**Kick-off: race-car styled toy quadcopter**

We sell toys online under our own brand. Customers want a small indoor quadcopter that looks like a racing car, and our returns on flying toys are mostly broken rotors and craft damaged in the post. Plan for 100,000 a year.

What it must do:
- Fly indoors with our existing two-stick 2.4 GHz handset, to 20 m.
- Run along a hard floor under its own power before take-off.
- Hover for 0.085 h (about 5 minutes) on a charge, drawing 11.5 W at 3.7 V.
- Lift at least 1.4 times its own weight.
- Weigh no more than 55 g ready to fly.
- Fit a carton insert of 200 × 175 × 45 mm, fully assembled.

What it must survive:
- Falls of 1 m on a hard floor, and knocks against walls and furniture.
- Parcel handling without anything coming loose.
- A child's thumb on the power control.

Repairs: an owner must be able to change a propeller, a damaged rotor guard or the battery at home, with a small screwdriver and any simple tool that we pack. No soldering. We will sell these as spares rather than take the craft back.

Safety: EN 71-1 and EN 62115. The battery may be reached only with a tool, and no fastener that the owner undoes to get at it may come away as a loose small part. The rotors need protection at the sides.

Charging: our USB lead accepts a two-pole BT2.0 battery plug, 2.0 mm pitch. The battery is charged outside the craft.

Cost: at most US$9 ex works for the craft, without the handset, so that the set can sell at US$35.

The maker is a toy moulder with a hand assembly line. Its moulds open in two halves, with no slides, and nobody on the line solders.

## Design

**Weight and thrust**

At the 55 g limit, 1.4 times the weight is 77 g of thrust, or 19.3 g for each rotor. Every gram saved makes the motors easier to buy, so I aim well below the limit. The pieces come to 44 g and I carry 46 g. Hovering then takes 11.5 g from each rotor.

The other load cases are a 1 m fall (0.046 kg × 9.81 × 1 m = 0.45 J), a sideways knock on a rotor guard, and a hard press on the power button.

**Rotor size between the carton and the battery**

The rotors stand outside a narrow fuselage, with the side wings between the front and rear pairs. Propellers of 65 mm would need rings of about 73 mm. Two of those beside a 31 mm neck make 177 mm, which is over the carton's 175. Propellers of 31 mm fit easily, but for equal thrust a rotor's power rises as its diameter falls: the 10.9 W that four 40 mm rotors take in hover would become 10.9 × 40/31 = 14 W, over the 11.5 W allowed.

I take 40 mm propellers in 48 mm rings. The front motors are 107 mm apart and the rear ones 95 mm, so the craft is 155 mm wide over the rings. The blade tips clear the ring by about 3 mm.

**Motors that the price allows**

Brushless motors last longer, but four of them with three-phase drivers don't suit a US$9 craft. Brushed motors with gears could turn a larger propeller, at the cost of gears, shafts and bearings. I choose brushed coreless motors, 7 × 16 mm, with the propeller pressed straight on the 1 mm shaft. Two turn each way, so that their torques cancel.

A motor of 19,000 rpm/V and 0.66 ohm needs 32,500/19,000 + 2 A × 0.66 = 3.0 V at full throttle, and the sagging cell still gives 3.2 V. I calculate 19 g of lift there. The propeller takes 0.58 mN m in hover, against 0.70 continuous. At full throttle it takes 0.95, against 1.35 at the drivers' 2.8 A limit, so full throttle is for short bursts. The motor's own bushes carry the propeller.

In hover at 46 g each motor takes 1.25 A × (25,600/19,000 + 1.25 × 0.66) = 2.7 W. Four take 10.9 W, which leaves 0.6 W for the board and wiring losses. The board takes 0.2 W, but the flyback diodes lose about 4 × 1.25 A × 0.4 V × 0.37 of the time = 0.7 W. That makes 11.8 W, over the limit, so transistors must replace them. A 300 mAh cell holds 1.11 Wh, and 0.085 h at 11.5 W uses 0.98 Wh.

**Foam outside, a stiff skeleton inside**

The body covers about 95 cm² in plan. A 1 mm polypropylene shell over that area weighs 95 × 0.1 × 0.9 = 8.6 g before it has any sides. Moulded bead foam (EPP) makes the whole body, hood and spoiler for an estimated 4 g, and it cushions a fall. It asks for draft and for walls that beads can fill, so the hollows in the wings leave about 3 mm of skin.

Foam can't hold screws or keep motors in line. An ABS frame does that: two rails from the front rollers to the rear ones, with the battery bay between them and four arms. ABS is stiffer than polypropylene, and glue holds it better. Each front arm splits at a knot 44 mm from its motor into two struts that reach the rail far apart. I estimate that 1 N upward at a front motor moves it 1.4 mm, so full thrust of 0.19 N moves it about 0.3 mm. This is to be tested.

**A guard that can be replaced**

One moulding with frame and rings together would save four screws, but one cracked ring would then scrap the craft. Each guard is therefore its own polypropylene piece, with ring, spokes and motor cup. A tongue goes up into a block on the frame, and one screw holds it. Polypropylene bends where ABS would crack. I estimate that a front guard gives at about 6 N sideways and the frame at 9 N, which is the right order for a spare part, but it needs a test. By the same figure a 1 m fall on a ring ruins its guard: to stop 0.45 J at 6 N takes 0.45/6 = 0.075 m, and it can't bend that far. Before release the foam body must therefore reach out past the rings, at the corners as well as the sides, and take the blow; the carton leaves 10 mm a side, and my 46 g leaves 2 g at most, since at 47 g the motors would already take 4 × 1.28 A × (25,900/19,000 + 1.28 × 0.66) = 11.3 W in hover. The foam's shape has to be worked out within both, and tested. The model still lacks this added foam past the rings.

The propeller's hub stands 1.2 mm over the motor can, so that a packed fork can lever it off.

**Running on the floor**

Four 7 mm acetal rollers click into forks on the frame and keep the motor cups 3 mm off the floor. Driven wheels would need another motor. The rotors stand upright, however, so they give no forward push while all four rollers are down. The rear pair must first lift the tail about the front rollers. That takes 46 g × 79 mm / 117 mm = 31 g, and the pair can give 38 g. Each rear motor then carries about 0.95 × 15.5/19 = 0.78 mN m, over its continuous 0.70, so the controller must time floor runs and keep them short. At 5° of lean, 0.30 N of thrust pushes forward with 0.026 N.

**Wiring without solder on the line**

The motors arrive with leads and plugs, and the flight board with its parts, antenna and battery pigtail already soldered. Each pair of 0.6 mm leads runs in a channel under the guard's wide spoke and the frame's arm. Ribs and notches about 1.1 mm wide pinch the two, which measure 1.2 mm side by side. The motor plugs carry 3 A against the 2.8 A limit, and the battery plug 9 A against 8.8 A for all four motors.

The flight board sits on four silicone dampers, away from rotor vibration. An anvil on the frame, 0.15 mm below the board, takes a hard press on the button. The antenna is a wire of about 30 mm, a quarter wave at 2.4 GHz, and most of it lies under the foam canopy, ahead of the board.

**Getting at the battery**

The cell lies under the board, and a foam pad presses it on a tray-shaped door. The door hooks on a ledge in front and has one M2 screw behind. The screw's neck turns in a collar that its thread can't slip through, though it is screwed in that way and might be screwed out again. The cell's lead ends in the BT2.0 plug that the charging lead takes.

**Tools and order of assembly**

At 100,000 a year, injection moulds pay for the frame, guards, propellers, button, door and rollers. With no slides allowed, the guard's pocket, the lead notches and the roller forks all open downward. The forks' small barbs must spring off the steel.

The frame first gets its threaded insert, cell pad and rollers. The body, with its spoiler glued on, is glued over it. The guards come up from below with motors and propellers fitted, and are screwed. The board, motor plugs and button go in from above, and the hood snaps on. The cell, its plug and the door close the underside. For service, the hood lifts by its tail and lays the board and motor plugs open.

**Check against the brief**

Size: met, 177 × 155 × 36 mm in 200 × 175 × 45 mm, before the added foam. Mass: 46 g by estimate, so met if the first samples agree. Thrust: 4 × 19/46 = 1.65 times the weight by calculation, to be tested. Hover time and power: the cell holds enough for the time, but the power is missed at 11.8 W with the flyback diodes; with transistors instead, the sums close at 0.085 h and 11.5 W if the added foam and the taller rings together keep to 2 g, to be tested; they leave only 12% in the cell, and 0.6 W for the board and losses.

Falls of 1 m: not met on a ring, by the sum for the guard, and otherwise to be tested. Pairing with your handset, radio range, knocks, parcel handling and the button under a hard thumb are to be tested. Floor running is to be tested too, and is the least certain function because the tail must lift first.

Home repair without solder: met for the cell. A propeller levers off, but I estimate 30 to 80 N to press a new one on, with the motor's cup supported from below, which is to be tested. A new guard also means pushing the motor out of the old cup and threading its plug and leads through the new one, so that is to be tested with owners. Battery reached only with a tool: met, since the board, the foam body and the bay's roof still cover the cell when the hood is off. That the screw stays captive is to be tested; if it can be turned out, its neck needs a retaining ring. The two standards are to be tested; the rings protect only at the sides, where they must grow over 1 mm taller because the blades stand 1 mm above them, and the rotors are open above and below. The pack and the instructions warn owners to keep fingers, hair and eyes away from them. Charging plug: met. No soldering on the line: met. Two-half moulds: no slides, but trial mouldings must show that the fork barbs, motor clips, and the foam's dimples and hood catches spring off the steel.

Cost: not costed; parts, moulds and labour must be priced against US$9. Brushed motors, direct drive, undriven rollers and moulds without slides serve it.

Two more weak spots: brushes wear, so motors are a service part. The rear arms are soft sideways, at an estimated 2.7 mm per newton, and forward the ring meets the side wing after just under 1 mm. Stiffer rear arms or a wider gap there must be worked out.

design.py (build123d, millimetres) builds the pieces and their assembly, and ends with product, the parts list, where each made piece names the folder of its shop programs. Its other words: bodies: what moves as one, the first standing still; joins: how the copies of a body hold; joints: a tree, each at 0 in the pose drawn; holds_by: the pair that keeps a setting, or hand, or load; stops: copies that meet at the end of a range; rolls: how it runs on the floor; cables: drawn only; order: each copy with the way it comes from, and how far; show: about six seconds of the product at work; along: threaded on before the wire is fixed; yearly: how many are made in a year; spec: the ratings, loads, sizes and flows of such a product; drives: what moves each axis; balances: it walks, flies, swims or balances; tolerances: datums, sizes and fits that matter, by piece. Part 1 of 2:

FILE: design.py
"""Race-car styled toy quadcopter: a foam body on a moulded frame, with four guarded rotors. The nose points to -Y."""
import math
from bisect import bisect
from functools import cache
from itertools import accumulate

from build123d import *


# ---- Rotors
FRONT_ROTOR, REAR_ROTOR = (53.5, -34.5), (47.5, 41)
FRONT_ARM_ANGLE, REAR_ARM_ANGLE = 110, 165  # from the motor toward the body, on the left side
# name, side (1 is left), place, arm angle, hand (1 is anticlockwise from above), angle of the first blade
ROTORS = [
    ("front left", 1, FRONT_ROTOR, FRONT_ARM_ANGLE, -1, 48),
    ("front right", -1, FRONT_ROTOR, FRONT_ARM_ANGLE, 1, 68),
    ("rear right", -1, REAR_ROTOR, REAR_ARM_ANGLE, -1, 75),
    ("rear left", 1, REAR_ROTOR, REAR_ARM_ANGLE, 1, 50),
]
SIDES = (1, -1)
DRAFT, FINE_DRAFT, FOAM_DRAFT, LEAD_IN = 1, 0.6, 2, 0.3
CLEAR, FAR = 40, 100  # lengths that reach past the hood, and past the whole craft

# ---- Coreless motor 716
MOTOR_D, MOTOR_L, MOTOR_Z = 7, 16, 3.8
END_CAP_D, END_CAP_L = 6.6, 1.6
BUSH_D, BUSH_H = 2.4, 0.3
SHAFT_D, SHAFT_OUT, SHAFT_IN, SHAFT_PLAY = 1, 4.6, 14.5, 0.04
MOTOR_TOP = MOTOR_Z + MOTOR_L

# ---- Propeller
HUB_D, HUB_H, HUB_CHAMFER = 5.8, 7.4, 0.4
HUB_GAP = 1.2  # over the can, for the fork that levers it off
HUB_BORE, HUB_BORE_TOL, VENT_D = 0.95, 0.03, 0.5  # the bore is 0.05 under the shaft
HUB_Z, HUB_SEAT = MOTOR_TOP + HUB_GAP, SHAFT_OUT - HUB_GAP
BLADES, BLADE_PITCH, BLADE_STEEPEST = 3, 26, 30
BLADE_Z, BLADE_CAMBER, ROOT_R = 2.3, 0.04, 0.3
BLADE_ROOT_T, BLADE_TIP_T, BLADE_EDGE = 1, 0.75, 0.4  # a lens in section, as thin as the mould fills
BLADE_ROWS = [(2, 2.8), (4.5, 4.8), (7.5, 6.6), (10.5, 7.2), (13.5, 6.8), (16.5, 5.6), (18.5, 4.2), (19.5, 2.8), (19.95, 1.4)]  # radius, chord in plan

# ---- Guard
RING_D, RING_WALL, RING_Z, RING_H, RIM_R, GUARD_DRAFT = 48, 0.95, 16, 8.3, 0.25, 0.8
CUP_D, CUP_NECK_D, CUP_FOOT_D = 9.4, 9.1, 8.7
CUP_Z, CUP_STEP_Z, CUP_NECK_Z = 3, 7, 16.4
CUP_LUG_H, CUP_LUG_SPAN = 0.5, 60  # the rim is level with the can, but for a lug at each clip
CUP_TOP = MOTOR_TOP + CUP_LUG_H
CUP_BORE, CUP_GRIP, CUP_FLOOR_HOLE = 7.05, 6.91, 4.6
GRIP_RIBS, GRIP_RIB_W, GRIP_TOP, GRIP_LEAD = 6, 0.5, 16, 2
CLIPS, CLIP_W, CLIP_GAP = 2, 1, 6.42  # they snap over the can, and take the thrust
SPOKE_Z, CRANK_FROM, CRANK_TO = 9.5, 14.5, 22
SPOKES, SPOKE_W, SPOKE_UP, SPOKE_DOWN = 3, 2.4, 0.3, 1
SPOKE_RIB_W, SPOKE_RIB_UP, SPOKE_DRAFT = 1, 0.9, 2
GUSSET_W, GUSSET_DOWN = 1.2, (3, 2.2, 2, 1)  # under the thin spokes: depth at the cup, both cranks and the ring
KNEE_H = 2.2  # it ties each thin spoke into the ring
FOOT_D, FOOT_H = 1.9, 2.6  # under the ring, at each thin spoke
ARM_W, CHANNEL_W = 4.4, 2.4
SADDLE_W, SADDLE_KNEE = 6.4, 3  # the ring stands on the wide spoke
WEB_UP, WEB_DOWN, CHANNEL_DOWN = 0.3, 1.2, 2.6
TONGUE_END, JOINT_R = 29.6, 27.2  # radii from the motor
TONGUE_RIB_W = 0.8
LEAD_SLOT_W = 1.8
DUCT_W, DUCT_R, DUCT_WALL = 1.5, 4.25, 0.8  # the leads slide down it as the motor goes in, and air passes the can
PINCH_GAP, PINCH_L, PINCH_W, SPOKE_PINCH_R = 1.1, 1.2, 0.8, 12.5  # ribs that pinch the leads in their channel

# ---- Screws
SCREW_D, SCREW_HEAD_D, SCREW_PILOT, SCREW_CLEAR = 1.4, 2.7, 1.1, 1.6
SHORT_SCREW, LONG_SCREW, SCREW_ROOM = 4, 6, 0.6
WASHER_D, WASHER_T = 4.2, 0.35  # the flange of a board screw, wider than its damper
BOSS_D = 3.2
DOOR_SCREW_D, DOOR_SCREW_L, DOOR_HEAD_D, DOOR_HEAD_H = 2, 6, 4, 1.6  # M2
NECK_D, NECK_L, COLLAR_BORE = 1.4, 3.4, 1.6  # its thread is driven through the door's collar once; then the neck turns there, captive
INSERT_D, INSERT_L, INSERT_BOSS_D, INSERT_CLEAR = 3, 3, 5.2, 2.3

# ---- Rollers
ROLLER_D, ROLLER_W, ROLLER_CROWN = 7, 3.3, 0.7
ROLLER_RECESS_R, ROLLER_RECESS = 1.9, (1, 1.15)  # radius; width and depth
ROLLER_YS = (-76, 63)
STUB_D, STUB_L = 1.6, 1.3
FORK_GAP, FORK_TOP, FORK_EYE_R = 3.7, 8.3, 2
FORK_L, FORK_NOSE = 6, 2.1  # its roof, and how far that reaches beyond the axle
FORK_BORE, FORK_BARBS = 1.8, (0.25, 0.15)  # the stubs click in from below, past a barb on the sprung prong and one on the rail's side
FORK_SLIT_W, FORK_SLIT_H = 0.8, 3  # it frees the sprung prong, and leaves the stub its seat

# ---- Frame: two rails from roller to roller, with the battery bay between them; but for the blocks
FRAME_TOP, FRAME_WALL, RIB_T, RIM_Z, ARM_H = 13.5, 1, 1.1, 8, 3.7
BLOCK_FROM, BLOCK_TO, BLOCK_W, BLOCK_TOP, BLOCK_R, BLOCK_ROOF = 24.2, 30.85, 6.7, 17.8, 0.8, 1.1
TONGUE_PLAY = 0.15
GATE_ROOM, GATE_ROOM_W = 0.4, 2.8  # behind the tongue's end, for the stub of its gate
BAY_W, BAY_FRONT, BAY_REAR, BAY_Z, LEDGE_L = 23.2, -25.5, 28, 4, 2.5
RAIL_X, LEDGE_END = (BAY_W - RIB_T) / 2, BAY_FRONT + RIB_T + LEDGE_L
FRAME_BACK = [(-69, FORK_TOP), (-29, FRAME_TOP), (54.5, FRAME_TOP), (ROLLER_YS[1] + FORK_NOSE - FORK_L, FORK_TOP)]  # its upper face: y, z
RAIL_FOOT = [(ROLLER_YS[0] + 2, 5), (BAY_FRONT, 7), (BAY_FRONT + RIB_T, RIM_Z), (49, RIM_Z), (ROLLER_YS[1] - 2, 4.6)]  # y, z
KNOT_R, STRUT_Y, STRUT_ROOT_Z = 44, -23.5, 7  # each front arm runs to a knot, and two struts from there to the bay's cross walls
ARM_WEB_R, ARM_WEB_KNOT, ARM_WEB_ROOT = 37.5, 7, 1.5  # its web takes side knocks: where it widens, its width at the knot and at the rail
ARM_FILLET_R, ARM_FILLET_L = 0.5, 10  # in the web's inside corners that are longer than this
CREST_TOP, CREST_END, REAR_CREST_Y, BOARD_CREST = 16, 13.8, 25, 14.7  # struts, rails and cross beam stand above the upper face where they are bent most
NOTCH_TOP = 11  # where the leads cross a rib, which pinches them
ROOF_WINDOW_W, ROOF_R, ROOF_WINDOWS = 19, 2, [(-30, -7.3), (2.3, 13.3), (15.7, 25.5)]
STOP_W, CELL_PLAY = 3.5, 0.45
POST_X, POST_YS, POST_Z, POST_TOP = 12.6, (-10.6, 20.6), 9.8, 14.8
ANVIL_L, ANVIL_GAP = 6, 0.15  # the board meets it when the button is pressed hard
DOOR_BOSS_Y, INSERT_TOP = BAY_REAR + 0.8, 13.3

# ---- Battery door, a closed tray, and cell 752030
CELL, CELL_Y, CELL_R = (20, 32, 7.5), -2.5, 1.5  # 32 long over its protection circuit
DOOR_W, DOOR_T, DOOR_WALL, DOOR_PLAY, DOOR_R, COLLAR_T, WELL_D = 22.8, 0.9, 0.85, 0.2, 2, 1.2, 4.5
TAB_W, TAB_T, TAB_ROOT = 20.2, 1.2, 0.8
CELL_PAD, PAD_R = (14, 9, 1.5), 1  # the cell squeezes it by a third

# ---- Flight board
BOARD_W, BOARD_FRONT, BOARD_REAR, BOARD_T, BOARD_R = 32, -14, 24, 0.8, 3
DAMPER_D, DAMPER_WAIST, DAMPER_LIP = 4, 3, 1  # lips of 1.2, drawn as the screw squeezes them
SLEEVE_D, SLEEVE_BORE = 2, 1.5  # the screw clamps through it
BOARD_Z = POST_TOP + DAMPER_LIP
BOARD_TOP = BOARD_Z + BOARD_T
BOARD_HOLES = [(s * POST_X, y) for y in POST_YS for s in SIDES]
SOCKET, PLUG = (4.2, 4.5, 1.3), (3.3, 3.6, 1.25)  # Pico-EZmate, two poles at 1.2 pitch, 1.55 high when mated
SOCKET_FRONT, SOCKET_REAR = (12.6, 4), (6.5, 20.6)
PLUG_KEY, PLUG_SEAT, PLUG_GRIP = 0.6, 1, 0.04
POWER_SOCKET, POWER_PLUG = (6, 3.4, 4.5), (4.8, 2.2, 7)  # BT2.0, two pins at 2.0 pitch
POWER_SEAT, POWER_PITCH = 3.8, 2
PIGTAIL_Y, POWER_AT = 22, (3.8, 23.6)  # where the socket's leads leave the board, and where its tail lies in the door
SWITCH, PLUNGER_D, SWITCH_H, SWITCH_TRAVEL = (4.5, 4.5, 3), 2.5, 7, 0.2  # TL3305C tactile switch
LAMP_AT = (14.3, -4)  # a status lamp under each side of the board shines down beside the battery bay
BAROMETER, BAROMETER_AT, BAROMETER_PAD = (2, 2.5, 0.95), (13, 10.2), (4.6, 4.6, 3)
ANTENNA_AT, ANTENNA_BEND_Z, ANTENNA_TIP = (-7, -12), 20.3, (-2, -38, 18.5)  # a quarter wave at 2.4 GHz

# ---- Leads
LEAD_D, LEAD_GAP, LEAD_BEND = 0.6, 0.6, 2
LEAD_Z = 10.55  # under the arms
LEAD_RUN = [(END_CAP_D / 2, 4.6), (6.2, 4.6), (10.2, 7.65), (14.6, 7.65), (21.9, LEAD_Z)]  # radius from the motor, z
LEAD_TURN_R, LEAD_RISE = 36, (6.5, 11.5)  # where the front leads turn inward; each lead rises between these distances from its socket
POWER_LEAD_D, POWER_LEAD_BEND = 1.1, 3.35

# ---- Foam body: its skin is smooth, without the pattern of the beads
BELLY_Z, BELLY_SLOPE, TAIL_RISE_Y, TAIL_RISE = 8, 1.8, 72, 15  # the underside: height at y = 0, rise toward the tail, and the kick-up
SEAM_Z, SEAM_SLOPE, SEAM_STEP = 12.3, 3.1, 0.3  # the mould line: height at y = 0, rise toward the tail
TOP_Z, TOP_SLOPE, BACK_Y = 22.7, 7.3, 22  # the upper face: height at y = 0, rise, and where it turns level
LIP_Y, LIP_SLOPE, LIP_R, BACK_R = -76.5, 28, 3, 30
EDGE_R, BELLY_R = 1.5, 1.2
LEADING_EDGE, FRONT_WING_TIP = -81.5, (45.5, -75)
# The left half in plan, from the front wing's tip to the tail: x, y, corner radius
BODY_PLAN = [(45.5, -61.5, 2.2), (15.5, -58.5, 11), (15.8, -38.5, 4), (24.5, -27, 22), (28, -11.3, 3), (68, 2, 3), (64.5, 12, 3),
             (22.5, 21.6, 3), (16, 33, 12), (16, 47, 20), (21, 73, 10), (20, 87.5, 3)]
FRONT_PLATE_X, PLATE_T, PLATE_BULGE, PLATE_R = 46.3, 5.6, 0.3, 1
FRONT_PLATE = [(-78, 2.5, 2), (-79, 7.8, 8), (-78.3, 14.8, 3), (-68, 17, 12), (-60, 17, 2), (-59.3, 8.8, 8), (-60.5, 4.5, 2)]  # y, z, corner radius
FRONT_DIMPLE, DIMPLE_D, DIMPLE_DEPTH = (-70.5, 8.5), 4.4, 0.9
POD_ROWS = [(-4, 34.2, 37.2, 24), (0, 33.1, 37.4, 25.2), (7, 31.2, 37.5, 27), (14, 29.4, 37.6, 28.7), (17.6, 29, 37.4, 29.1)]  # y, x from, x to, top
POD_SINK = 1
MARK_AT, MARK_D, MARK_H = (47.5, 8.5), 9, 0.3  # left by the fill guns
CREASE_ROWS = [(-79.7, 0.8), (-75, 0.5)]  # y, half width of the ridge from the leading edge to the nose
CREASE_H = 0.4
FIN_ROWS = [(53, 15.3, 15.7, 25.8), (69, 15.3, 19, 28.6), (77.5, 12, 19.4, 27.4)]  # y, x from, x to, top
PEG_AT, PEG_D, PEG_H = (8, 85), 4, 3.5
FOAM_PLAY, POCKET_FLOOR, POCKET_PLAY = 0.2, 12.4, 0.8
FRONT_LEAD_BAY, REAR_LEAD_BAY = (46, 0, 8), (24.6, 22, 36)  # width, from and to y; a plug passes them any way round
NAIL_NOTCH = (20, 64, 80)  # the hood is lifted by its tail from here
ARCH_D = 11  # the niches in which the frame's blocks stand
FOAM_WALL = 3.1
# Hollows in the underside, left half
FRONT_WING_HOLLOW = [(20, -75.6), (42.5, -72.2), (42.5, -64.9), (15, -61.9), (15, -67.4), (20, -67.4)]
WING_HOLLOW = [(28, -7.3), (35.5, -4.8), (38.5, -1), (49, -0.3), (63, 4), (61.6, 9), (28, 16.7)]
ROOT_HOLLOW = [(15.2, -32.8), (21.2, -25.5), (24.1, -11.1), (27.4, -7.6), (29, -7), (29, 16.5), (22, 18.1), (11, 18.1), (11, -26.5), (15.2, -26.5)]
TAIL_HOLLOW = [(12.4, 39.2), (12.4, 48), (15, 63), (17.3, 74), (17, 75)]
# Cooling air goes in under the canopy and out under the engine cover
AIR_INLET, AIR_OUTLET = [(7.5, -52), (10, -37), (10, -27)], (23, 39.6, 66.6)

# ---- Hood: the hatch over the board
PLUG_DEPTH, HOOD_GRIP = 2, 0.1  # its seat is tighter by this all round
CATCH_W, CATCH_T, CATCH_BARB, CATCH_LEAD = 9, 3.5, 0.7, 2.6  # one at each air window
# The plug under the hood, left half: nose, the arc of the side pod, and tail
HOOD_PLUG = [(0, -75.2), (1, -75.2), (6.7, -62.5), (9.3, -52), (10.4, -51), (12.8, -34.6)], (20.8, -25), [(24.9, -5), (24.5, 14.5), (18.2, 23), (12.2, 35), (12.2, 67.5), (0, 67.5)]
NOSE_ROWS = [(-75.7, 1.3, 0.6, 1.6), (-62.5, 7.2, 6.2, 1.8), (-51, 10, 8.4, 2.2)]  # y, half width below and above, height
NOSE_PLATE, NOSE_PLATE_H = [(3.4, -64.5), (6, -61.5), (8.2, -51)], 2.4
SILL, SILL_H = [(10.8, -51.5), (13, -37), (14.8, -4)], 2.7
SILL_BAND, SILL_BAND_W, SILL_BAND_H = -50.5, 2.2, 3.1
SILL_CHEEK, SILL_CHEEK_H = [(9.6, -49.5), (12.3, -49.5), (14.1, -37), (10.6, -37)], 3.2  # beside the canopy's nose
FRAME_FOOT_X, FRAME_FOOT_H = (9.5, 13), 3.4  # where the canopy's rear frames end on the sill
SIDE_POD, SIDE_POD_H, SIDE_POD_R = [(11, -37), (21.3, -25.5), (25.4, -4)], 1.8, 0.8
# y, half width, shoulder x and z, ridge z, bulge of the flank
DECK_ROWS = [(-5.5, 25.6, 24.3, 23.5, 26.2, 0.1), (4, 26, 21.8, 28.55, 31, 0.3), (15.5, 26, 23.5, 28.2, 32.2, 0.3), (23, 20.3, 17, 29.8, 33.2, 0.4), (38, 15.4, 7, 33, 35, 1.4),
             (46, 15.4, 7, 33.6, 35.5, 1.7), (58, 15.6, 8.6, 33.6, 35.7, 1.4), (65, 15.4, 9.6, 33, 35.5, 1.1), (70, 13.5, 9, 31.8, 34.2, 0.7)]
DECK_BASE = 21
NOTCH, NOTCH_FLOOR = [(12.8, -6), (9.2, 4.5)], 25
LOUVRES, LOUVRE_PITCH, LOUVRE_W, LOUVRE_DEPTH = 5, 1.65, 1, 0.9
LOUVRE_FIRST, LOUVRE_SHIFT = (-4, 14.2, 21.6), (-0.58, -0.85)  # y, x from and to; shift of each end from one to the next
LOUVRE_PANEL, LOUVRE_PANEL_H = [(13.4, -5.3), (23.3, -5.3), (19.2, 3.7), (10.2, 3.7)], 0.4
BROW, BROW_TOP = [(3.8, 0.8), (9, 4), (6.4, 11)], 31.4
COWL, COWL_TOP = [(6.5, -0.9), (9, 1.5), (11, 6.5)], 29.6
ENGINE_BANDS, BAND_W, BAND_H = (48.5, 56.5, 62), 1.8, 0.3
NOZZLE_D, NOZZLE_Z, NOZZLE_END = 9, 25, 75
HOLLOW, HOLLOW_TOP = [(7, 3.5), (13, 5.5), (20.5, 6), (20.8, 14), (15, 22), (9.1, 34), (9.1, 63)], 25.5
SPINE_HOLLOWS = [([(9, 8), (13, 15), (12, 23), (8.6, 34), (8.6, 62.5)], 27), ([(7.6, 22.5), (7.6, 36), (8.1, 62.2)], 28.4), ([(5.5, 38), (6.4, 46), (7, 62)], 30.3)]  # outline, top

# ---- Power button
BUTTON_Y, BUTTON_D, BUTTON_CROWN_D, BUTTON_TOP, BUTTON_PLAY = 14.5, 9, 6.2, 32.4, 0.25
BUTTON_WAIST_Z, BUTTON_SHOULDER_Z = 30, 28.2  # where its hole is narrowest, and where that widens for the flange
BUTTON_LIFT = 0.6  # room over its flange, so that the hood never holds the switch down
BUTTON_WALL, BUTTON_FLANGE_D, BUTTON_STEP = 1, 10.6, 0.3
BUTTON_STEM_D, BUTTON_CORE, BUTTON_SEAT = 4.8, 2, 3
BUTTON_GRIP = 2.42  # across the flats of a six-sided socket, which crush on the switch's plunger
BUTTON_TONGUE = (3, 18.5, 22.5, 33.2)  # the flat behind it: width, from and to y, top

# ---- Canopy, a relief on the hood
CANOPY_ROWS = [(-47.5, 7.9, 23.4), (-40, 8.5, 24.2), (-32, 9.7, 25.8), (-22, 11, 27.6), (-12, 11.4, 28.7), (2, 9.3, 29.3)]  # y, half width, top
CANOPY_FULLNESS, CANOPY_NOSE = 3.8, 6.5
CANOPY_HOLLOW = [(-42, 5, 20.5), (-32, 6.5, 22.5), (-22, 7.8, 24.3), (-12, 8.2, 25.4), (-1, 6.6, 25.6)]
CANOPY_FRAMES, CANOPY_BAR_W, FRAME_H = [(-38.8, -36), (-23, -20.2), (-19, -16.4)], 2.6, 0.4

# ---- Spoiler
SPOILER_Z, SPOILER_SEAM = 17.5, 21
SPOILER_PLAN = [(0, 78.5), (30.5, 82.5), (30.5, 93.5)]
SPOILER_TOP, SPOILER_SLOPE, SPOILER_R = 25.2, 9, 0.8
SPOILER_PLATE_X, SPOILER_PLATE_T = 30.8, 5
SPOILER_PLATE = [(80, 15, 2), (79.3, SPOILER_SEAM, 8), (80, 26.3, 4), (87, 29.5, 12), (95, 30.5, 1.6), (95.8, SPOILER_SEAM, 8), (94.5, 18, 2)]
SPOILER_DIMPLE = (87.5, 22.5)
SPOILER_HOLLOW, SPOILER_HOLLOW_H = [(13.5, 83.6), (28.5, 85.5), (28.5, 90.3), (13.5, 90.3)], 5.2

ALONG_Y = Plane((0, 0, 0), x_dir=(0, 1, 0), z_dir=(0, 0, 1))
SEAM = Plane((0, 0, SEAM_Z)).rotated((SEAM_SLOPE, 0, 0))
TOP = Plane((0, 0, TOP_Z)).rotated((TOP_SLOPE, 0, 0))
BELLY = Plane((0, 0, BELLY_Z)).rotated((BELLY_SLOPE, 0, 0))
FLOOR_UP = (Align.CENTER, Align.CENTER, Align.MIN)


def tan(degrees):
    return math.tan(math.radians(degrees))


def level(z):
    return Plane.XY.offset(z)


def top_z(y):
    """Height of the body's upper face."""
    return TOP_Z + min(y, BACK_Y) * tan(TOP_SLOPE)


def both_sides(half):
    """A closed outline from the points of its left half."""
    return [*half, *((-x, *rest) for x, *rest in reversed(half) if x)]


def rounded_outline(corners):
    """A face from corners (u, v, radius)."""
    with BuildSketch() as face:
        with BuildLine():
            Polyline([c[:2] for c in corners], close=True)
        make_face()
        for u, v, radius in corners:
            fillet(face.vertices().sort_by_distance((u, v, 0))[0], radius)
    return upward(face.face())


def upward(face):
    return face if face.normal_at().Z > 0 else -face


def outline(points):
    """A polygon that faces up, whichever way its points run."""
    area = sum(u0 * v1 - u1 * v0 for (u0, v0), (u1, v1) in zip(points, [*points[1:], points[0]]))
    return Face(Wire.make_polygon([(u, v, 0) for u, v in points[::1 if area > 0 else -1]]))


def drafted(face, plane, height, angle=DRAFT):
    """A prism from the plane, up or down, that narrows by the draft."""
    placed = plane * face
    if any(edge.geom_type != GeomType.LINE for edge in face.edges()):
        return Solid.extrude_taper(placed if height > 0 else -placed, plane.z_dir * height, angle)
    prism = Solid.extrude(placed, plane.z_dir * height)
    return prism.draft([f for f in prism.faces() if abs(f.normal_at().dot(plane.z_dir)) < 0.5], plane, math.copysign(angle, height))


def rotor_place(side, at, arm_angle):
    """A guard's place: on the motor's axis, with X along its arm."""
    return Location((side * at[0], at[1], 0), (0, 0, arm_angle if side > 0 else 180 - arm_angle))


GUARD_PLACES = [rotor_place(*r[1:4]) for r in ROTORS]


def on_arm(place, radius, across=0, z=0):
    return (place * Pos(radius, across, z)).position


# ---- Smooth bodies through rows

def section(x, y0, y1, z0, z1, n, slope):
    """An arch across X that stands on z0. n: 2 an ellipse, 4 nearly square; its sides lean in by slope."""
    y, half, high = (y0 + y1) / 2, (y1 - y0) / 2, z1 - z0
    lean = min(slope * high, 0.6 * half)
    turns = [k * math.pi / 400 for k in range(401)]
    rise = [abs(math.sin(t)) ** (2 / n) if 0 < k < 400 else 0 for k, t in enumerate(turns)]
    fine = [Vector(x, y + (half - lean * r) * math.copysign(abs(math.cos(t)) ** (2 / n), math.cos(t)), z0 + high * r) for t, r in zip(turns, rise)]
    run = [0, *accumulate((b - a).length for a, b in zip(fine, fine[1:]))]
    spots = [(bisect(run, s := run[-1] * k / 12) - 1, s) for k in range(1, 12)]
    points = [fine[0], *(fine[i] + (fine[i + 1] - fine[i]) * ((s - run[i]) / (run[i + 1] - run[i])) for i, s in spots), fine[-1]]
    ways = [Vector(0, -lean, way * high).normalized() * (run[-1] / 12) for way in (1, -1)]
    return Wire([Edge.make_spline(points, ways, parameters=list(range(13)), scale=False), Edge.make_line(fine[-1], fine[0])])


def domed(row, depth):
    """Rows that close an end over depth, from its tip inward."""
    x, y0, y1, z0, z1 = row
    y = (y0 + y1) / 2
    return [(x + depth * (1 - math.sqrt(1 - f * f)), y + (y0 - y) * f, y + (y1 - y) * f, z0, z0 + (z1 - z0) * f) for f in (0.2, 0.3, 0.4, 0.5, 0.6, 0.7, 0.8, 0.87, 0.93, 0.97, 1)]


def even(rows, count=22):
    """Rows at even steps, on curves that pass through the given ones and never overshoot them."""
    steps = [math.hypot(b[0] - a[0], max(abs(v - u) for u, v in zip(a[1:], b[1:]))) for a, b in zip(rows, rows[1:])]
    rates = [[(v - u) / h for u, v in zip(a, b)] for a, b, h in zip(rows, rows[1:], steps)]
    slopes = [rates[0], *([2 * p * q / (p + q) if p * q > 0 else 0 for p, q in zip(a, b)] for a, b in zip(rates, rates[1:])), rates[-1]]
    out = []
    for i in range(count):
        s, k = i * sum(steps) / (count - 1), 0
        while k < len(steps) - 1 and s > steps[k]:
            s, k = s - steps[k], k + 1
        t, h = s / steps[k], steps[k]
        out.append([(1 + 2 * t) * (1 - t) ** 2 * a + t * (1 - t) ** 2 * h * p + t * t * (3 - 2 * t) * b + t * t * (t - 1) * h * q for a, b, p, q in zip(rows[k], rows[k + 1], slopes[k], slopes[k + 1])])
    return out


def hump(rows, n, nose=0, tail=0, lean=3):
    """A smooth solid along Y with a flat underside, through rows (y, x from, x to, base, top); nose and tail are the depths of domed ends."""
    rows = [(y, -x1, -x0, z0, z1) for y, x0, x1, z0, z1 in rows]
    rows = [*(domed(rows[0], nose) if nose else rows[:1]), *rows[1:-1], *(domed(rows[-1], -tail)[::-1] if tail else rows[-1:])]
    return Solid.make_loft([ALONG_Y * section(*row, n, tan(lean)) for row in even(rows)])


def ruled(rows):
    """A faceted solid along Y through outlines (y, [(x, z), ...])."""
    return Solid.make_loft([Wire.make_polygon([(x, y, z) for x, z in points]) for y, points in rows], ruled=True)


def end_plate(profile, x, thickness, seam_z, dimple):
    """A left end plate: a little fuller at the mould line, rounded all round, with a dimple outside."""
    reach = 10
    with BuildPart() as plate:
        with BuildSketch(Plane.XZ):
            with BuildLine():
                for s in SIDES:
                    ThreePointArc(*((x + s * (thickness / 2 - PLATE_BULGE * k * k), seam_z + reach * k) for k in (-1, 0, 1)))
                    Line(*((x + k * (thickness / 2 - PLATE_BULGE), seam_z + s * reach) for k in SIDES))
            make_face()
        extrude(amount=FAR, both=True)
        extrude(Plane.YZ * rounded_outline(profile), amount=FAR, mode=Mode.INTERSECT)
        fillet([e for face in plate.faces().sort_by(SortBy.AREA)[-2:] for e in face.edges()], PLATE_R)
        with Locations(Plane.YZ.offset(x + thickness / 2 - DIMPLE_DEPTH) * Pos(*dimple)):
            Cone(DIMPLE_D / 2 - DIMPLE_DEPTH, DIMPLE_D / 2 + DIMPLE_DEPTH, 2 * DIMPLE_DEPTH, align=FLOOR_UP, mode=Mode.SUBTRACT)
    return plate.part


# ---- Frame

FLANGE_Y = (CHANNEL_W + RIB_T) / 2
FORK_W = FORK_GAP + 2 * RIB_T
ROLLERS = [(s * (RAIL_X + (FORK_GAP + RIB_T) / 2), y) for y in ROLLER_YS for s in SIDES]
AXLES = [Location((x, y, ROLLER_D / 2)) for x, y in ROLLERS]


def knot(place, side):
    """Where a front arm's outer flange meets its two struts."""
    return on_arm(place, KNOT_R, -side * FLANGE_Y)


def front_struts(place, side):
    """Each from the knot to a rail, with the height of its lower edge there."""
    return [(knot(place, side), Vector(side * RAIL_X, y), z) for y, z in ((STRUT_Y, STRUT_ROOT_Z), (BUTTON_Y, RIM_Z))]


def meeting(a, b, c, d):
    """Where the lines ab and cd cross in plan."""
    return a + (b - a) * ((c - a).cross(d - c).Z / (b - a).cross(d - c).Z)


def rail_crossing(place, side, across=0):
    """Where a line along a rear arm meets the middle of its rail."""
    return meeting(on_arm(place, 0, across), on_arm(place, 1, across), Vector(side * RAIL_X, 0), Vector(side * RAIL_X, 1))


def lead_way(k):
    """A motor's leads in plan, from the arm's channel to the line of their socket, and where they cross a rib."""
    place, side = GUARD_PLACES[k], ROTORS[k][1]
    if ROTORS[k][2] == FRONT_ROTOR:
        turn, rise = on_arm(place, LEAD_TURN_R), Vector(side * (SOCKET_FRONT[0] + LEAD_RISE[1] + 2 * LEAD_BEND), SOCKET_FRONT[1])
        return [turn, rise], meeting(turn, rise, *front_struts(place, side)[0][:2])
    turn = meeting(on_arm(place, 0), on_arm(place, 1), Vector(side * SOCKET_REAR[0], 0), Vector(side * SOCKET_REAR[0], 1))
    return [turn], rail_crossing(place, side)


def mitres(path):
    """For each point of a path in plan, the step that leads one unit to its left."""
    ways = [(Vector(*b) - Vector(*a)).normalized() for a, b in zip(path, path[1:])]
    normals = [Vector(-w.Y, w.X) for w in ways]
    return [normals[0], *((a + b) / (1 + a.dot(b)) for a, b in zip(normals, normals[1:])), normals[-1]]


def strip(start, end, width):
    """A band of even width between two points in plan."""
    left = mitres([tuple(start)[:2], tuple(end)[:2]])[0] * width / 2
    return outline([(p.X, p.Y) for p in (start + left, end + left, end - left, start - left)])


def slab(width, y0, y1, radius=0):
    """A rectangle on the centre line."""
    with BuildSketch() as face:
        with Locations((0, (y0 + y1) / 2)):
            RectangleRounded(width, y1 - y0, radius) if radius else Rectangle(width, y1 - y0)
    return face.face()


def block_outline(play=0):
    with BuildSketch() as face:
        with Locations(((BLOCK_FROM + BLOCK_TO) / 2, 0)):
            RectangleRounded(BLOCK_TO - BLOCK_FROM + 2 * play, BLOCK_W + 2 * play, BLOCK_R + play)
    return face.face()


def block_core():
    """What is cored out of a block, round its screw boss."""
    depth = BLOCK_TOP - FRAME_TOP - BLOCK_ROOF
    with BuildPart() as core:
        add(drafted(slab(ARM_W, -ARM_W / 2, ARM_W / 2, BLOCK_R / 2), Plane.XY, depth))
        Cone(SCREW_D, SCREW_D + depth * tan(DRAFT), depth, align=FLOOR_UP, mode=Mode.SUBTRACT)
    return core.part


def rib(start, end, heights):
    """A drafted wall between two points in plan, from the frame's upper face up or down to a height at each end."""
    reach = max((z - FRAME_TOP for z in heights), key=abs)
    edge = [point + (0, 0, z) for point, z in zip((start, end), heights)]
    across = Vector(0, 0, 1).cross(end - start)
    with BuildPart() as wall:
        with BuildSketch(Plane(start + (0, 0, FRAME_TOP), x_dir=across, z_dir=end - start)):
            add(outline(both_sides([(RIB_T / 2, 0), (RIB_T / 2 - abs(reach) * tan(FINE_DRAFT), reach)])))
        extrude(amount=(end - start).length)
        split(bisect_by=Plane(edge[0], z_dir=(edge[1] - edge[0]).cross(across)), keep=Keep.BOTTOM if reach > 0 else Keep.TOP)
    return wall.part


@cache
def below_frame_back():
    """All that lies under the frame's upper face."""
    with BuildPart() as under:
        extrude(Plane.YZ * outline([(-2 * FAR, FORK_TOP), *FRAME_BACK, (2 * FAR, FORK_TOP), (2 * FAR, -FAR), (-2 * FAR, -FAR)]), FAR, both=True)
    return under.part


def rail():
    """The left one; at each end it becomes the inner cheek of a fork."""
    with BuildPart() as bar:
        with BuildSketch(Plane.XZ), Locations((RAIL_X, FRAME_TOP / 2)):
            Trapezoid(RIB_T, FRAME_TOP, 90 - FINE_DRAFT, rotation=180)
        extrude(amount=FAR, both=True)
        extrude(Plane.YZ * outline([*RAIL_FOOT, (RAIL_FOOT[-1][0], FORK_TOP), *FRAME_BACK[::-1], (RAIL_FOOT[0][0], FORK_TOP)]), BAY_W, mode=Mode.INTERSECT)
    return bar.part


def fork():
    """Two cheeks under a roof, each with a keyhole that opens downward; its origin is on the roller's axis, and its rail leaves toward +Y."""
    top, foot = FORK_TOP - ROLLER_D / 2, -FORK_EYE_R * 0.8
    sprung, stiff = FORK_BARBS[0] - FORK_BORE / 2, FORK_BORE / 2 - FORK_BARBS[1]
    lean = (top - foot) * tan(FINE_DRAFT)
    with BuildPart() as cheeks:
        with BuildSketch(Plane.YZ):
            add(outline([(-FORK_NOSE, top), *both_sides([(-FORK_EYE_R, 0), (LEAD_IN - FORK_EYE_R, foot)]), (FORK_L - FORK_NOSE, top)]))
            Circle(FORK_BORE / 2, mode=Mode.SUBTRACT)
            add(outline([(sprung, 0), (sprung, foot / 2), (sprung - LEAD_IN, foot), (stiff + LEAD_IN, foot), (stiff, foot / 2), (stiff, 0)]), mode=Mode.SUBTRACT)
            with Locations(((FORK_SLIT_W - FORK_BORE) / 2, (FORK_SLIT_H - FORK_SLIT_W / 2) / 2)):
                SlotOverall(FORK_SLIT_H + FORK_SLIT_W / 2, FORK_SLIT_W, rotation=90, mode=Mode.SUBTRACT)
        extrude(amount=FORK_W, both=True)
        with BuildSketch(Plane.XZ):
            add(outline(both_sides([(FORK_W / 2 - lean, foot), (FORK_W / 2, top)])))
            add(outline(both_sides([(FORK_GAP / 2 + lean, foot), (FORK_GAP / 2, top - FRAME_WALL)])), mode=Mode.SUBTRACT)
        extrude(amount=FORK_L, both=True, mode=Mode.INTERSECT)
    return cheeks.part


def chin():
    """The front end of the bay."""
    return drafted(slab(BAY_W, BAY_FRONT, LEDGE_END), level(FRAME_TOP), BAY_Z - FRAME_WALL - FRAME_TOP, FINE_DRAFT)


def tab_pocket():
    """The room over the ledge on which the door's tab lies; it is open above."""
    return drafted(slab(BAY_W - 2 * RIB_T - 0.04, BAY_FRONT + RIB_T, LEDGE_END + 0.2), level(FRAME_TOP), BAY_Z - FRAME_TOP, FINE_DRAFT)


def block():
    """It takes a guard's tongue from below, and its screw."""
    with BuildPart() as one:
        add(drafted(block_outline(), level(FRAME_TOP), -ARM_H, FINE_DRAFT))
        add(drafted(block_outline(), level(FRAME_TOP), BLOCK_TOP - FRAME_TOP, 3))
        pocket = Pos(TONGUE_END + TONGUE_PLAY - BLOCK_W / 2, 0) * Face.make_rect(BLOCK_W, ARM_W + 2 * TONGUE_PLAY)
        extrude(level(FRAME_TOP) * pocket, -ARM_H, taper=-FINE_DRAFT, mode=Mode.SUBTRACT)
        extrude(level(FRAME_TOP) * Pos(TONGUE_END, 0) * Face.make_rect(2 * GATE_ROOM, GATE_ROOM_W), -ARM_H, taper=-FINE_DRAFT, mode=Mode.SUBTRACT)
        add(drafted(Pos(BLOCK_TO, 0) * Face.make_rect(BLOCK_W, CHANNEL_W + 0.2), level(FRAME_TOP - ARM_H), ARM_H - FRAME_WALL), mode=Mode.SUBTRACT)
        with Locations((JOINT_R, 0, FRAME_TOP)):
            add(block_core(), mode=Mode.SUBTRACT)
            Cylinder(SCREW_PILOT / 2, SHORT_SCREW - WEB_DOWN + SCREW_ROOM, align=FLOOR_UP, mode=Mode.SUBTRACT)
    return one.part


def lead_notch(k):
    """A slot in the rib that a motor's leads cross; they are pressed into it from below."""
    way, crossing = lead_way(k)
    along = (way[-1] - crossing).normalized() * 1.6
    return drafted(strip(crossing - along, crossing + along, PINCH_GAP + 0.15), level(BAY_Z), NOTCH_TOP - BAY_Z, FINE_DRAFT)


def left_half():
    """Rail, forks and both arms of the left side."""
    front, rear = GUARD_PLACES[0], GUARD_PLACES[3]
    root_r, low = BLOCK_TO - 0.8, FRAME_TOP - ARM_H
    with BuildPart() as half:
        add(rail())
        add([axle * Rot(Z=turn) * fork() for axle, turn in zip(AXLES[::2], (0, 180))])
        add([place * block() for place in (front, rear)])
        # front arm: a channel, whose inner flange rises over the leads, runs on to two struts; its web tapers along the rear one
        (apex, fore, _), (_, aft, _) = front_struts(front, 1)
        inner = on_arm(front, root_r, FLANGE_Y), on_arm(front, ARM_WEB_R, FLANGE_Y)
        add([rib(inner[0], meeting(*inner, apex, fore), heights) for heights in ((low, FRAME_TOP - FRAME_WALL), (CREST_TOP, CREST_TOP))])
        corners = [*inner, apex + (fore - apex).normalized() * ARM_WEB_KNOT, aft - (0, ARM_WEB_ROOT, 0), aft, apex, on_arm(front, root_r, -FLANGE_Y)]
        web = outline([(p.X, p.Y) for p in corners])
        extrude(level(FRAME_TOP) * web, -FRAME_WALL)
        add([rib(on_arm(front, root_r, -FLANGE_Y), knot(front, 1), heights) for heights in ((low, RIM_Z), (CREST_TOP, CREST_TOP))])
        for start, end, root_z in front_struts(front, 1):
            add([rib(start, end, heights) for heights in ((RIM_Z, root_z), (CREST_TOP, CREST_END))])
        with Locations(knot(front, 1) + (0, 0, FRAME_TOP)):
            Cone(RIB_T, RIB_T - 0.04, CREST_TOP - FRAME_TOP, align=FLOOR_UP)
            Cone(RIB_T, RIB_T - 0.08, FRAME_TOP - RIM_Z, rotation=(180, 0, 0), align=FLOOR_UP)
        for z in (FRAME_TOP - FRAME_WALL, FRAME_TOP):
            within = level(z) * offset_face(web, -RIB_T / 4)
            fillet([edge for edge in half.edges() if edge.length > ARM_FILLET_L and within.is_inside(edge.center())], ARM_FILLET_R)
        # rear arm: a channel to the rail, and a deep beam from there to the other side
        for s in SIDES:
            add(rib(on_arm(rear, root_r, s * FLANGE_Y), rail_crossing(rear, 1, s * FLANGE_Y), (low, RIM_Z)))
        corners = [on_arm(rear, root_r, FLANGE_Y), rail_crossing(rear, 1, FLANGE_Y), rail_crossing(rear, 1, -FLANGE_Y), on_arm(rear, root_r, -FLANGE_Y)]
        extrude(level(FRAME_TOP) * outline([(p.X, p.Y) for p in corners]), -FRAME_WALL)
        joint = corners[2]
        add([rib(joint, Vector(0, joint.Y), (z, z)) for z in (RIM_Z, CREST_TOP)])
        add(rib(joint + (0, RIB_T, 0), Vector(RAIL_X, REAR_CREST_Y), (CREST_TOP, CREST_TOP)))
        add(rib(Vector(RAIL_X, REAR_CREST_Y), Vector(RAIL_X, POST_YS[0]), (BOARD_CREST, BOARD_CREST)))
        add([lead_notch(k) for k in (0, 3)], mode=Mode.SUBTRACT)
    return half.part


@cache
def make_frame():
    half, stop_y = left_half(), CELL_Y - CELL[1] / 2 - CELL_PLAY - RIB_T / 2
    with BuildPart() as frame:
        add(half)
        mirror(half, Plane.YZ)
        # battery bay: roof, a wall behind the cell and one behind its plug, stops before the cell, and the chin with the door's ledge
        with BuildSketch(level(FRAME_TOP)):
            add(slab(2 * RAIL_X, stop_y, BAY_REAR - RIB_T / 2))
            add([slab(ROOF_WINDOW_W, y0, y1, ROOF_R) for y0, y1 in ROOF_WINDOWS], mode=Mode.SUBTRACT)
        extrude(amount=-FRAME_WALL)
        for y in (BUTTON_Y, BAY_REAR - RIB_T / 2):
            add(rib(Vector(-RAIL_X, y), Vector(RAIL_X, y), (RIM_Z, RIM_Z)))
        for s in SIDES:
            add(rib(Vector(s * RAIL_X, stop_y), Vector(s * (RAIL_X - STOP_W), stop_y), (RIM_Z, RIM_Z)))
        add(chin())
        add(tab_pocket(), mode=Mode.SUBTRACT)
        # posts for the board, and the anvil under its switch
        with Locations(level(FRAME_TOP)), Locations(*BOARD_HOLES):
            Cone(BOSS_D / 2, BOSS_D / 2 - 0.03, POST_TOP - FRAME_TOP, align=FLOOR_UP)
            Cone(BOSS_D / 2, BOSS_D / 2 - 0.07, FRAME_TOP - POST_Z, rotation=(180, 0, 0), align=FLOOR_UP)
        with Locations(level(POST_TOP)), Locations(*BOARD_HOLES):
            Hole(SCREW_PILOT / 2, LONG_SCREW - 2 * DAMPER_LIP - BOARD_T + SCREW_ROOM)
        add(rib(Vector(-ANVIL_L / 2, BUTTON_Y), Vector(ANVIL_L / 2, BUTTON_Y), (BOARD_Z - ANVIL_GAP,) * 2))
        # boss for the door's screw, which draws the insert onto a shoulder
        with Locations((0, DOOR_BOSS_Y, RIM_Z)):
            Cone(INSERT_BOSS_D / 2 - 0.1, INSERT_BOSS_D / 2, FRAME_TOP - RIM_Z, align=FLOOR_UP)
        with Locations((0, DOOR_BOSS_Y, FRAME_TOP)):
            CounterBoreHole(INSERT_CLEAR / 2, INSERT_D / 2, FRAME_TOP - INSERT_TOP + INSERT_L, FRAME_TOP - RIM_Z)
    return frame.part


def offset_face(face, amount):
    return upward(Face(face.outer_wire().offset_2d(amount, Kind.INTERSECTION)))


def door_room():
    """The inside of the tray, which is open toward the chin."""
    with BuildSketch() as room:
        add(slab(DOOR_W - 2 * DOOR_WALL, BAY_FRONT - CLEAR, BAY_REAR - DOOR_WALL, DOOR_R - DOOR_WALL))
        with Locations((0, DOOR_BOSS_Y)):
            Circle(WELL_D / 2 + DOOR_WALL, mode=Mode.SUBTRACT)
    return drafted(upward(room.face()), level(RIM_Z), BAY_Z - RIM_Z, FINE_DRAFT)

@cache
def make_battery_door():
    front, underside = LEDGE_END + DOOR_PLAY, BAY_Z - DOOR_T
    with BuildSketch() as plan:
        add(slab(DOOR_W, front, BAY_REAR))
        fillet(plan.vertices().group_by(Axis.Y)[-1], DOOR_R)
        with Locations((0, DOOR_BOSS_Y)):
            Circle(WELL_D / 2 + DOOR_WALL)
    with BuildPart() as door:
        add(drafted(upward(plan.face()), level(RIM_Z), underside - RIM_Z, FINE_DRAFT))
        add(door_room(), mode=Mode.SUBTRACT)
        # the tab that slides onto the frame's ledge
        with BuildSketch(level(BAY_Z)) as tab:
            add(slab(TAB_W, BAY_FRONT + RIB_T + DOOR_PLAY, front + TAB_ROOT))
            chamfer(tab.vertices().group_by(Axis.Y)[0], 2 * LEAD_IN)
        extrude(amount=TAB_T)
        chamfer(door.edges().group_by(Axis.Y)[0].sort_by(Axis.Z)[0], LEAD_IN)
        # the well for the screw's head, under the collar that keeps the screw
        with Locations((0, DOOR_BOSS_Y, underside)):
            Cone(WELL_D / 2, WELL_D / 2 - 0.1, RIM_Z - COLLAR_T - underside, align=FLOOR_UP, mode=Mode.SUBTRACT)
            Cylinder(COLLAR_BORE / 2, RIM_Z, align=FLOOR_UP, mode=Mode.SUBTRACT)
    return door.part


# ---- Guard and propeller

def leaning(d, z0, z1):
    """Two points (radius, z) of a round wall that narrows by the draft from z0 to z1."""
    return [(d / 2, z0), (d / 2 - abs(z1 - z0) * tan(DRAFT), z1)]


def crank(end, top=RING_Z):
    """The line that a spoke follows, as (radius, z): a thin one rises to the ring, the wide one to the frame."""
    return [(CUP_BORE / 2 + 0.3, SPOKE_Z), (CRANK_FROM, SPOKE_Z), (CRANK_TO, top), (end, top)]


def spoke(width, up, down, line, lean=SPOKE_DRAFT):
    """A cranked bar from up above its line to down below it, widest on that line."""
    heights = sorted({-down, min(up, 0), up})
    with BuildPart() as bar:
        for radius, z in line:
            with BuildSketch(Plane.YZ.offset(radius)):
                add(outline(both_sides([(width / 2 - abs(h) * tan(lean), z + h) for h in heights])))
        loft(ruled=True)
    return bar.part


def gusset():
    line, wall = crank(RING_D / 2 - LEAD_IN), RING_D / 2 - RING_WALL / 2
    with BuildPart() as web:
        with BuildSketch(Plane.XZ):
            add(outline([*((r, z - SPOKE_DOWN / 2) for r, z in line[::-1]), *((r, z - down) for (r, z), down in zip(line, GUSSET_DOWN))]))
            add(outline([(CRANK_TO - KNEE_H / 2, RING_Z - KNEE_H / 2), (wall, RING_Z - SPOKE_DOWN / 2), (wall, RING_Z + KNEE_H + RING_WALL / 2)]))
        extrude(amount=GUSSET_W / 2, both=True)
        with Locations((RING_D / 2 - FOOT_D / 2 - 0.1, 0, RING_Z - FOOT_H)):
            Cone(FOOT_D / 2 - 0.15, FOOT_D / 2, FOOT_H, align=FLOOR_UP)
    return web.part


def saddle():
    """The ring's wall carried down to the wide spoke, with a knee on each of its flanges."""
    inner, wall = RING_D / 2 - RING_WALL, RING_D / 2 - RING_WALL / 2
    with BuildPart() as seat:
        with BuildSketch(level(FRAME_TOP)):
            Circle(RING_D / 2)
            Circle(inner, mode=Mode.SUBTRACT)
            with Locations((inner, 0)):
                Rectangle(SADDLE_W, SADDLE_W, mode=Mode.INTERSECT)
        extrude(amount=RING_Z - FRAME_TOP)
        with BuildSketch(*(Plane.XZ.offset(s * (ARM_W - SPOKE_RIB_W - LEAD_IN) / 2) for s in SIDES)):
            add(outline([(inner - SADDLE_KNEE, FRAME_TOP - WEB_DOWN), (wall, FRAME_TOP - WEB_DOWN / 2), (wall, RING_Z + SADDLE_KNEE / 2)]))
        extrude(amount=SPOKE_RIB_W / 2, both=True)
    return seat.part


def tongue_ribs():
    """They carry the wide spoke's flanges on into the block, as deep as the arm."""
    top, depth = FRAME_TOP - WEB_DOWN, ARM_H - WEB_DOWN
    with BuildPart() as ribs:
        with BuildSketch(Plane.YZ):
            with Locations(*((s * (ARM_W - TONGUE_RIB_W) / 2, top - depth / 2) for s in SIDES)):
                Trapezoid(TONGUE_RIB_W, depth, 90 - GUARD_DRAFT, rotation=180)
        extrude(amount=TONGUE_END)
        with BuildSketch(Plane.XZ):
            Polygon((CRANK_TO, top), (CRANK_TO - 1.5 * depth, top - depth), (JOINT_R, top - depth), (TONGUE_END - 2 * LEAD_IN, top), align=None)
        extrude(amount=ARM_W, both=True, mode=Mode.INTERSECT)
    return ribs.part


@cache
def make_guard():
    outer, inner, lean = RING_D / 2, RING_D / 2 - RING_WALL, RING_H * tan(GUARD_DRAFT)
    with BuildPart() as guard:
        # ring
        with BuildSketch(Plane.XZ) as ring:
            Polygon((inner, RING_Z), (outer, RING_Z), (outer - lean, RING_Z + RING_H), (inner + lean, RING_Z + RING_H), align=None)
            fillet(ring.vertices().group_by(Axis.Y)[-1], RIM_R)
        revolve(axis=Axis.Z)
        # motor cup
        with BuildSketch(Plane.XZ) as cup:
            Polygon((0, CUP_Z), *leaning(CUP_FOOT_D, CUP_STEP_Z, CUP_Z)[::-1], *leaning(CUP_D, SPOKE_Z, CUP_STEP_Z)[:0:-1], *leaning(CUP_D, SPOKE_Z, CUP_NECK_Z),
                    *leaning(CUP_NECK_D, CUP_NECK_Z, CUP_TOP), (0, CUP_TOP), align=None)
            chamfer(cup.vertices().group_by(Axis.Y)[0].sort_by(Axis.X)[-1], LEAD_IN)
        revolve(axis=Axis.Z)
        lug = Vector(CUP_D, 0).rotate(Axis.Z, 90 - CUP_LUG_SPAN / 2)
        with BuildSketch(level(MOTOR_TOP)), PolarLocations(0, CLIPS):
            add(outline([(0.5, 0), (lug.X, -lug.Y), (CUP_D, 0), (lug.X, lug.Y)]))
        extrude(amount=CUP_LUG_H, mode=Mode.SUBTRACT)
        add(drafted(Pos(DUCT_R / 2 + DUCT_WALL + LEAD_IN, 0) * Face.make_rect(DUCT_R, DUCT_W + 2 * (DUCT_WALL + LEAD_IN)), level(SPOKE_Z), MOTOR_TOP - SPOKE_Z, GUARD_DRAFT))
        # two thin spokes, and the wide one whose tongue goes into the frame
        with PolarLocations(0, SPOKES - 1, 360 / SPOKES, 360 - 360 / SPOKES):
            add(spoke(SPOKE_W, SPOKE_UP, SPOKE_DOWN, crank(outer - 0.3)))
            add(spoke(SPOKE_RIB_W, SPOKE_RIB_UP, 0, crank(outer - 0.5)))
            add(gusset())
        add(spoke(ARM_W, WEB_UP, CHANNEL_DOWN, crank(outer - 0.4, FRAME_TOP)))
        add(saddle())
        add(spoke_channel(), mode=Mode.SUBTRACT)
        with BuildSketch(level(FRAME_TOP)) as tongue:
            with Locations((inner, 0)):
                Rectangle(TONGUE_END - inner, ARM_W, align=(Align.MIN, Align.CENTER))
            chamfer(tongue.vertices().group_by(Axis.X)[-1], 0.5)
            with Locations((JOINT_R, 0)):
                Circle(SCREW_CLEAR / 2, mode=Mode.SUBTRACT)
        extrude(amount=-WEB_DOWN)
        add(tongue_ribs())
        with Locations(*((SPOKE_PINCH_R, s * (PINCH_GAP + PINCH_W) / 2, SPOKE_Z - CHANNEL_DOWN) for s in SIDES)):
            Box(PINCH_L, PINCH_W, CHANNEL_DOWN - WEB_DOWN / 2, align=FLOOR_UP)
        # bore with a ledge, grip ribs, two clips and the duct; slot for the leads
        add(cup_bore(), mode=Mode.SUBTRACT)
        with Locations((0, 0, CUP_Z)):
            Cylinder(CUP_FLOOR_HOLE / 2, MOTOR_Z - CUP_Z, align=FLOOR_UP, mode=Mode.SUBTRACT)
        add(lead_slot(), mode=Mode.SUBTRACT)
    return guard.part


def spoke_channel():
    return spoke(CHANNEL_W, -WEB_DOWN, CHANNEL_DOWN + 1, crank(RING_D / 2, FRAME_TOP), -DRAFT).split(Plane.YZ.offset(CUP_D / 2 + 0.1))


def lead_slot():
    return drafted(Pos(CUP_D / 2 - 1, 0) * Face.make_rect(4, LEAD_SLOT_W), level(CUP_Z), SPOKE_Z - WEB_DOWN - CUP_Z)


@cache
def cup_bore():
    mouth = CUP_BORE / 2 + (CUP_TOP - MOTOR_Z) * tan(GUARD_DRAFT)
    with BuildPart() as bore:
        with BuildSketch(Plane.XZ):
            Polygon((0, MOTOR_Z), (CUP_BORE / 2, MOTOR_Z), (mouth, CUP_TOP), (0, CUP_TOP), align=None)
        revolve(axis=Axis.Z)
        grip = [(mouth, GRIP_TOP + GRIP_LEAD), (CUP_GRIP / 2, GRIP_TOP)]
        clip = [(CUP_D / 2, CUP_TOP), (mouth - 0.1, CUP_TOP), (CLIP_GAP / 2, MOTOR_TOP + 0.1), (CUP_GRIP / 2, MOTOR_TOP - 0.15)]
        for top, count, width in ((grip, GRIP_RIBS, GRIP_RIB_W), (clip, CLIPS, CLIP_W)):
            with BuildSketch(Plane.XZ, mode=Mode.PRIVATE) as profile:
                Polygon((CUP_GRIP / 2, MOTOR_Z), (CUP_D / 2, MOTOR_Z), *top, align=None)
            span = math.degrees(2 * width / CUP_GRIP)
            one = revolve(profile.sketch, Axis.Z, span, mode=Mode.PRIVATE)
            with PolarLocations(0, count, 90 - span / 2):
                add(one, mode=Mode.SUBTRACT)
        foot = SPOKE_Z - WEB_DOWN
        extrude(level(foot) * Pos(DUCT_R / 2, 0) * Face.make_rect(DUCT_R, DUCT_W), CUP_TOP - foot, taper=-GUARD_DRAFT)
    return bore.part


def blade_line(radius, chord):
    """Trailing edge, middle and leading edge of an anticlockwise blade's camber line, as (y, z)."""
    rise = min(BLADE_PITCH / (2 * math.pi * radius), tan(BLADE_STEEPEST)) * chord / 2
    return [(-chord / 2, BLADE_Z - rise), (0, BLADE_Z + BLADE_CAMBER * chord), (chord / 2, BLADE_Z + rise)]


@cache
def make_propeller_ccw():
    with BuildPart() as blade:
        for radius, chord in BLADE_ROWS:
            line = blade_line(radius, chord)
            thick = (BLADE_EDGE, BLADE_ROOT_T - (BLADE_ROOT_T - BLADE_TIP_T) * (radius / BLADE_ROWS[-1][0]) ** 4, BLADE_EDGE)
            upper, lower = ([(y, z + s * t / 2) for (y, z), t in zip(line, thick)] for s in SIDES)
            with BuildSketch(Plane.YZ.offset(radius)):
                with BuildLine():
                    ThreePointArc(*lower)
                    Line(lower[2], upper[2])
                    ThreePointArc(*upper[::-1])
                    Line(upper[0], lower[0])
                make_face()
        loft()
    with BuildPart() as propeller:
        with BuildSketch(Plane.XZ) as hub:
            with BuildLine():
                Polyline((0, HUB_H), (0, 0), (HUB_D / 2 - HUB_CHAMFER, 0), (HUB_D / 2, HUB_CHAMFER), (HUB_D / 2 - 0.05, HUB_H - HUB_D / 2 + 0.05))
                RadiusArc((HUB_D / 2 - 0.05, HUB_H - HUB_D / 2 + 0.05), (0, HUB_H), -(HUB_D / 2 - 0.05))
            make_face()
        revolve(axis=Axis.Z)
        propeller.part = propeller.part.rotate(Axis.Z, 180 / BLADES)
        with PolarLocations(0, BLADES):
            add(blade.part)
        fillet([e for e in propeller.edges().filter_by(GeomType.BSPLINE) if all(math.hypot((e @ t).X, (e @ t).Y) < HUB_D / 2 + 0.01 for t in (0, 0.5, 1))], ROOT_R)
        # the shaft bottoms in the bore; the air leaves by the vent
        with BuildSketch(Plane.XZ):
            Polygon((0, 0), (HUB_BORE / 2 + LEAD_IN, 0), (HUB_BORE / 2, LEAD_IN), (HUB_BORE / 2, HUB_SEAT), (VENT_D / 2, HUB_SEAT), (VENT_D / 2, HUB_H), (0, HUB_H), align=None)
        revolve(axis=Axis.Z, mode=Mode.SUBTRACT)
    return propeller.part


@cache
def make_propeller_cw():
    with BuildPart() as propeller:
        add(mirror(make_propeller_ccw(), Plane.XZ, mode=Mode.PRIVATE))
    return propeller.part


# ---- Foam pieces

@cache
def body_plan():
    """The body's outline at the mould line."""
    corners = both_sides([(*FRONT_WING_TIP, 2.2), *BODY_PLAN])
    with BuildSketch() as plan:
        with BuildLine():
            Polyline([c[:2] for c in corners])
            ThreePointArc(corners[-1][:2], (0, LEADING_EDGE), corners[0][:2])
        make_face()
        for x, y, radius in corners:
            fillet(plan.vertices().sort_by_distance((x, y, 0))[0], radius)
    return upward(plan.face())


@cache
def below_top(drop=0):
    """All that lies under the body's upper face: the lip of the front wing, the long slope and the level back."""
    front, rear, floor = LIP_Y - 30, 120, -30
    corners = [(rear, top_z(rear), 1), (BACK_Y, top_z(BACK_Y), BACK_R), (LIP_Y, top_z(LIP_Y), LIP_R), (front, top_z(LIP_Y) - 30 * tan(LIP_SLOPE), 1), (front, floor, 1), (rear, floor, 1)]
    with BuildPart() as under:
        extrude(Plane.YZ * rounded_outline([(y, z - drop, r) for y, z, r in corners]), FAR, both=True)
    return under.part


@cache
def frame_recess():
    """The room for the frame and the front rollers, open below; the frame is glued under its ceiling."""
    depth = FRAME_TOP - BAY_Z
    wide = 2 * (FOAM_PLAY + depth * tan(DRAFT))
    floor, front, rear = level(BAY_Z), GUARD_PLACES[0], GUARD_PLACES[3]
    with BuildPart() as left:
        for place in (front, rear):
            with Locations(place * Pos(JOINT_R, 0, BAY_Z)):
                Cone(ARCH_D / 2 + 0.3, ARCH_D / 2, BLOCK_TOP + FOAM_PLAY - BAY_Z, align=FLOOR_UP)
        add(drafted(strip(on_arm(front, JOINT_R), on_arm(front, LEAD_TURN_R + 2), 2 * FLANGE_Y + RIB_T + wide), floor, CREST_TOP - BAY_Z))
        add(drafted(strip(on_arm(rear, JOINT_R), rail_crossing(rear, 1), 2 * FLANGE_Y + RIB_T + wide), floor, depth))
        add(drafted(strip(Vector(RAIL_X, BOARD_REAR), rail_crossing(rear, 1), RIB_T + wide + 0.2), floor, CREST_TOP - BAY_Z))
        add(drafted(Pos(POST_X, POST_YS[1]) * slab(BOSS_D + wide, -BOSS_D, (BOSS_D + wide) / 2), floor, depth))
        add(drafted(Pos(ROLLERS[0]) * slab(FORK_W + wide, -FORK_NOSE - wide / 2, FORK_L - FORK_NOSE + wide / 2), floor, FORK_TOP - BAY_Z))
        with Locations(AXLES[0]):
            Cylinder(ROLLER_D / 2 + 2 * FOAM_PLAY, FORK_W, rotation=(0, 90, 0))
    with BuildPart() as recess:
        add(drafted(slab(BAY_W + wide, *ROLLER_YS), floor, depth))
        add(below_frame_back(), mode=Mode.INTERSECT)
        add(left.part)
        mirror(left.part, Plane.YZ)
    return recess.part


@cache
def belly_hollows():
    """They take weight out of the wings and the tail, and leave room for the struts."""
    def hollow(points, skin):
        return drafted(outline(points), level(BAY_Z), 20, DRAFT) & below_top(skin)
    with BuildPart() as left:
        add([hollow(points, FOAM_WALL) for points in (FRONT_WING_HOLLOW, WING_HOLLOW)])
        add(hollow(ROOT_HOLLOW, FOAM_WALL + PLUG_DEPTH))
    with BuildPart() as hollows:
        add(left.part)
        mirror(left.part, Plane.YZ)
        add(hollow(both_sides(TAIL_HOLLOW), FOAM_WALL + PLUG_DEPTH))
        add(hollow(both_sides(AIR_INLET), PLUG_DEPTH / 2))
    return hollows.part


def board_pocket():
    """The rooms for the board, the leads and the cooling air, open above."""
    with BuildSketch() as room:
        add(slab(BOARD_W + 2 * POCKET_PLAY, BOARD_FRONT - POCKET_PLAY, BOARD_REAR + POCKET_PLAY, BOARD_R + POCKET_PLAY))
        add([slab(*bay, 1.5) for bay in (FRONT_LEAD_BAY, REAR_LEAD_BAY)])
    height = top_z(BACK_Y) + 1 - POCKET_FLOOR
    with BuildPart() as pockets:
        for face in (room.face(), slab(*AIR_OUTLET, 1.5)):
            add(drafted(offset_face(face, height * tan(DRAFT)), level(POCKET_FLOOR + height), -height))
    return pockets.part
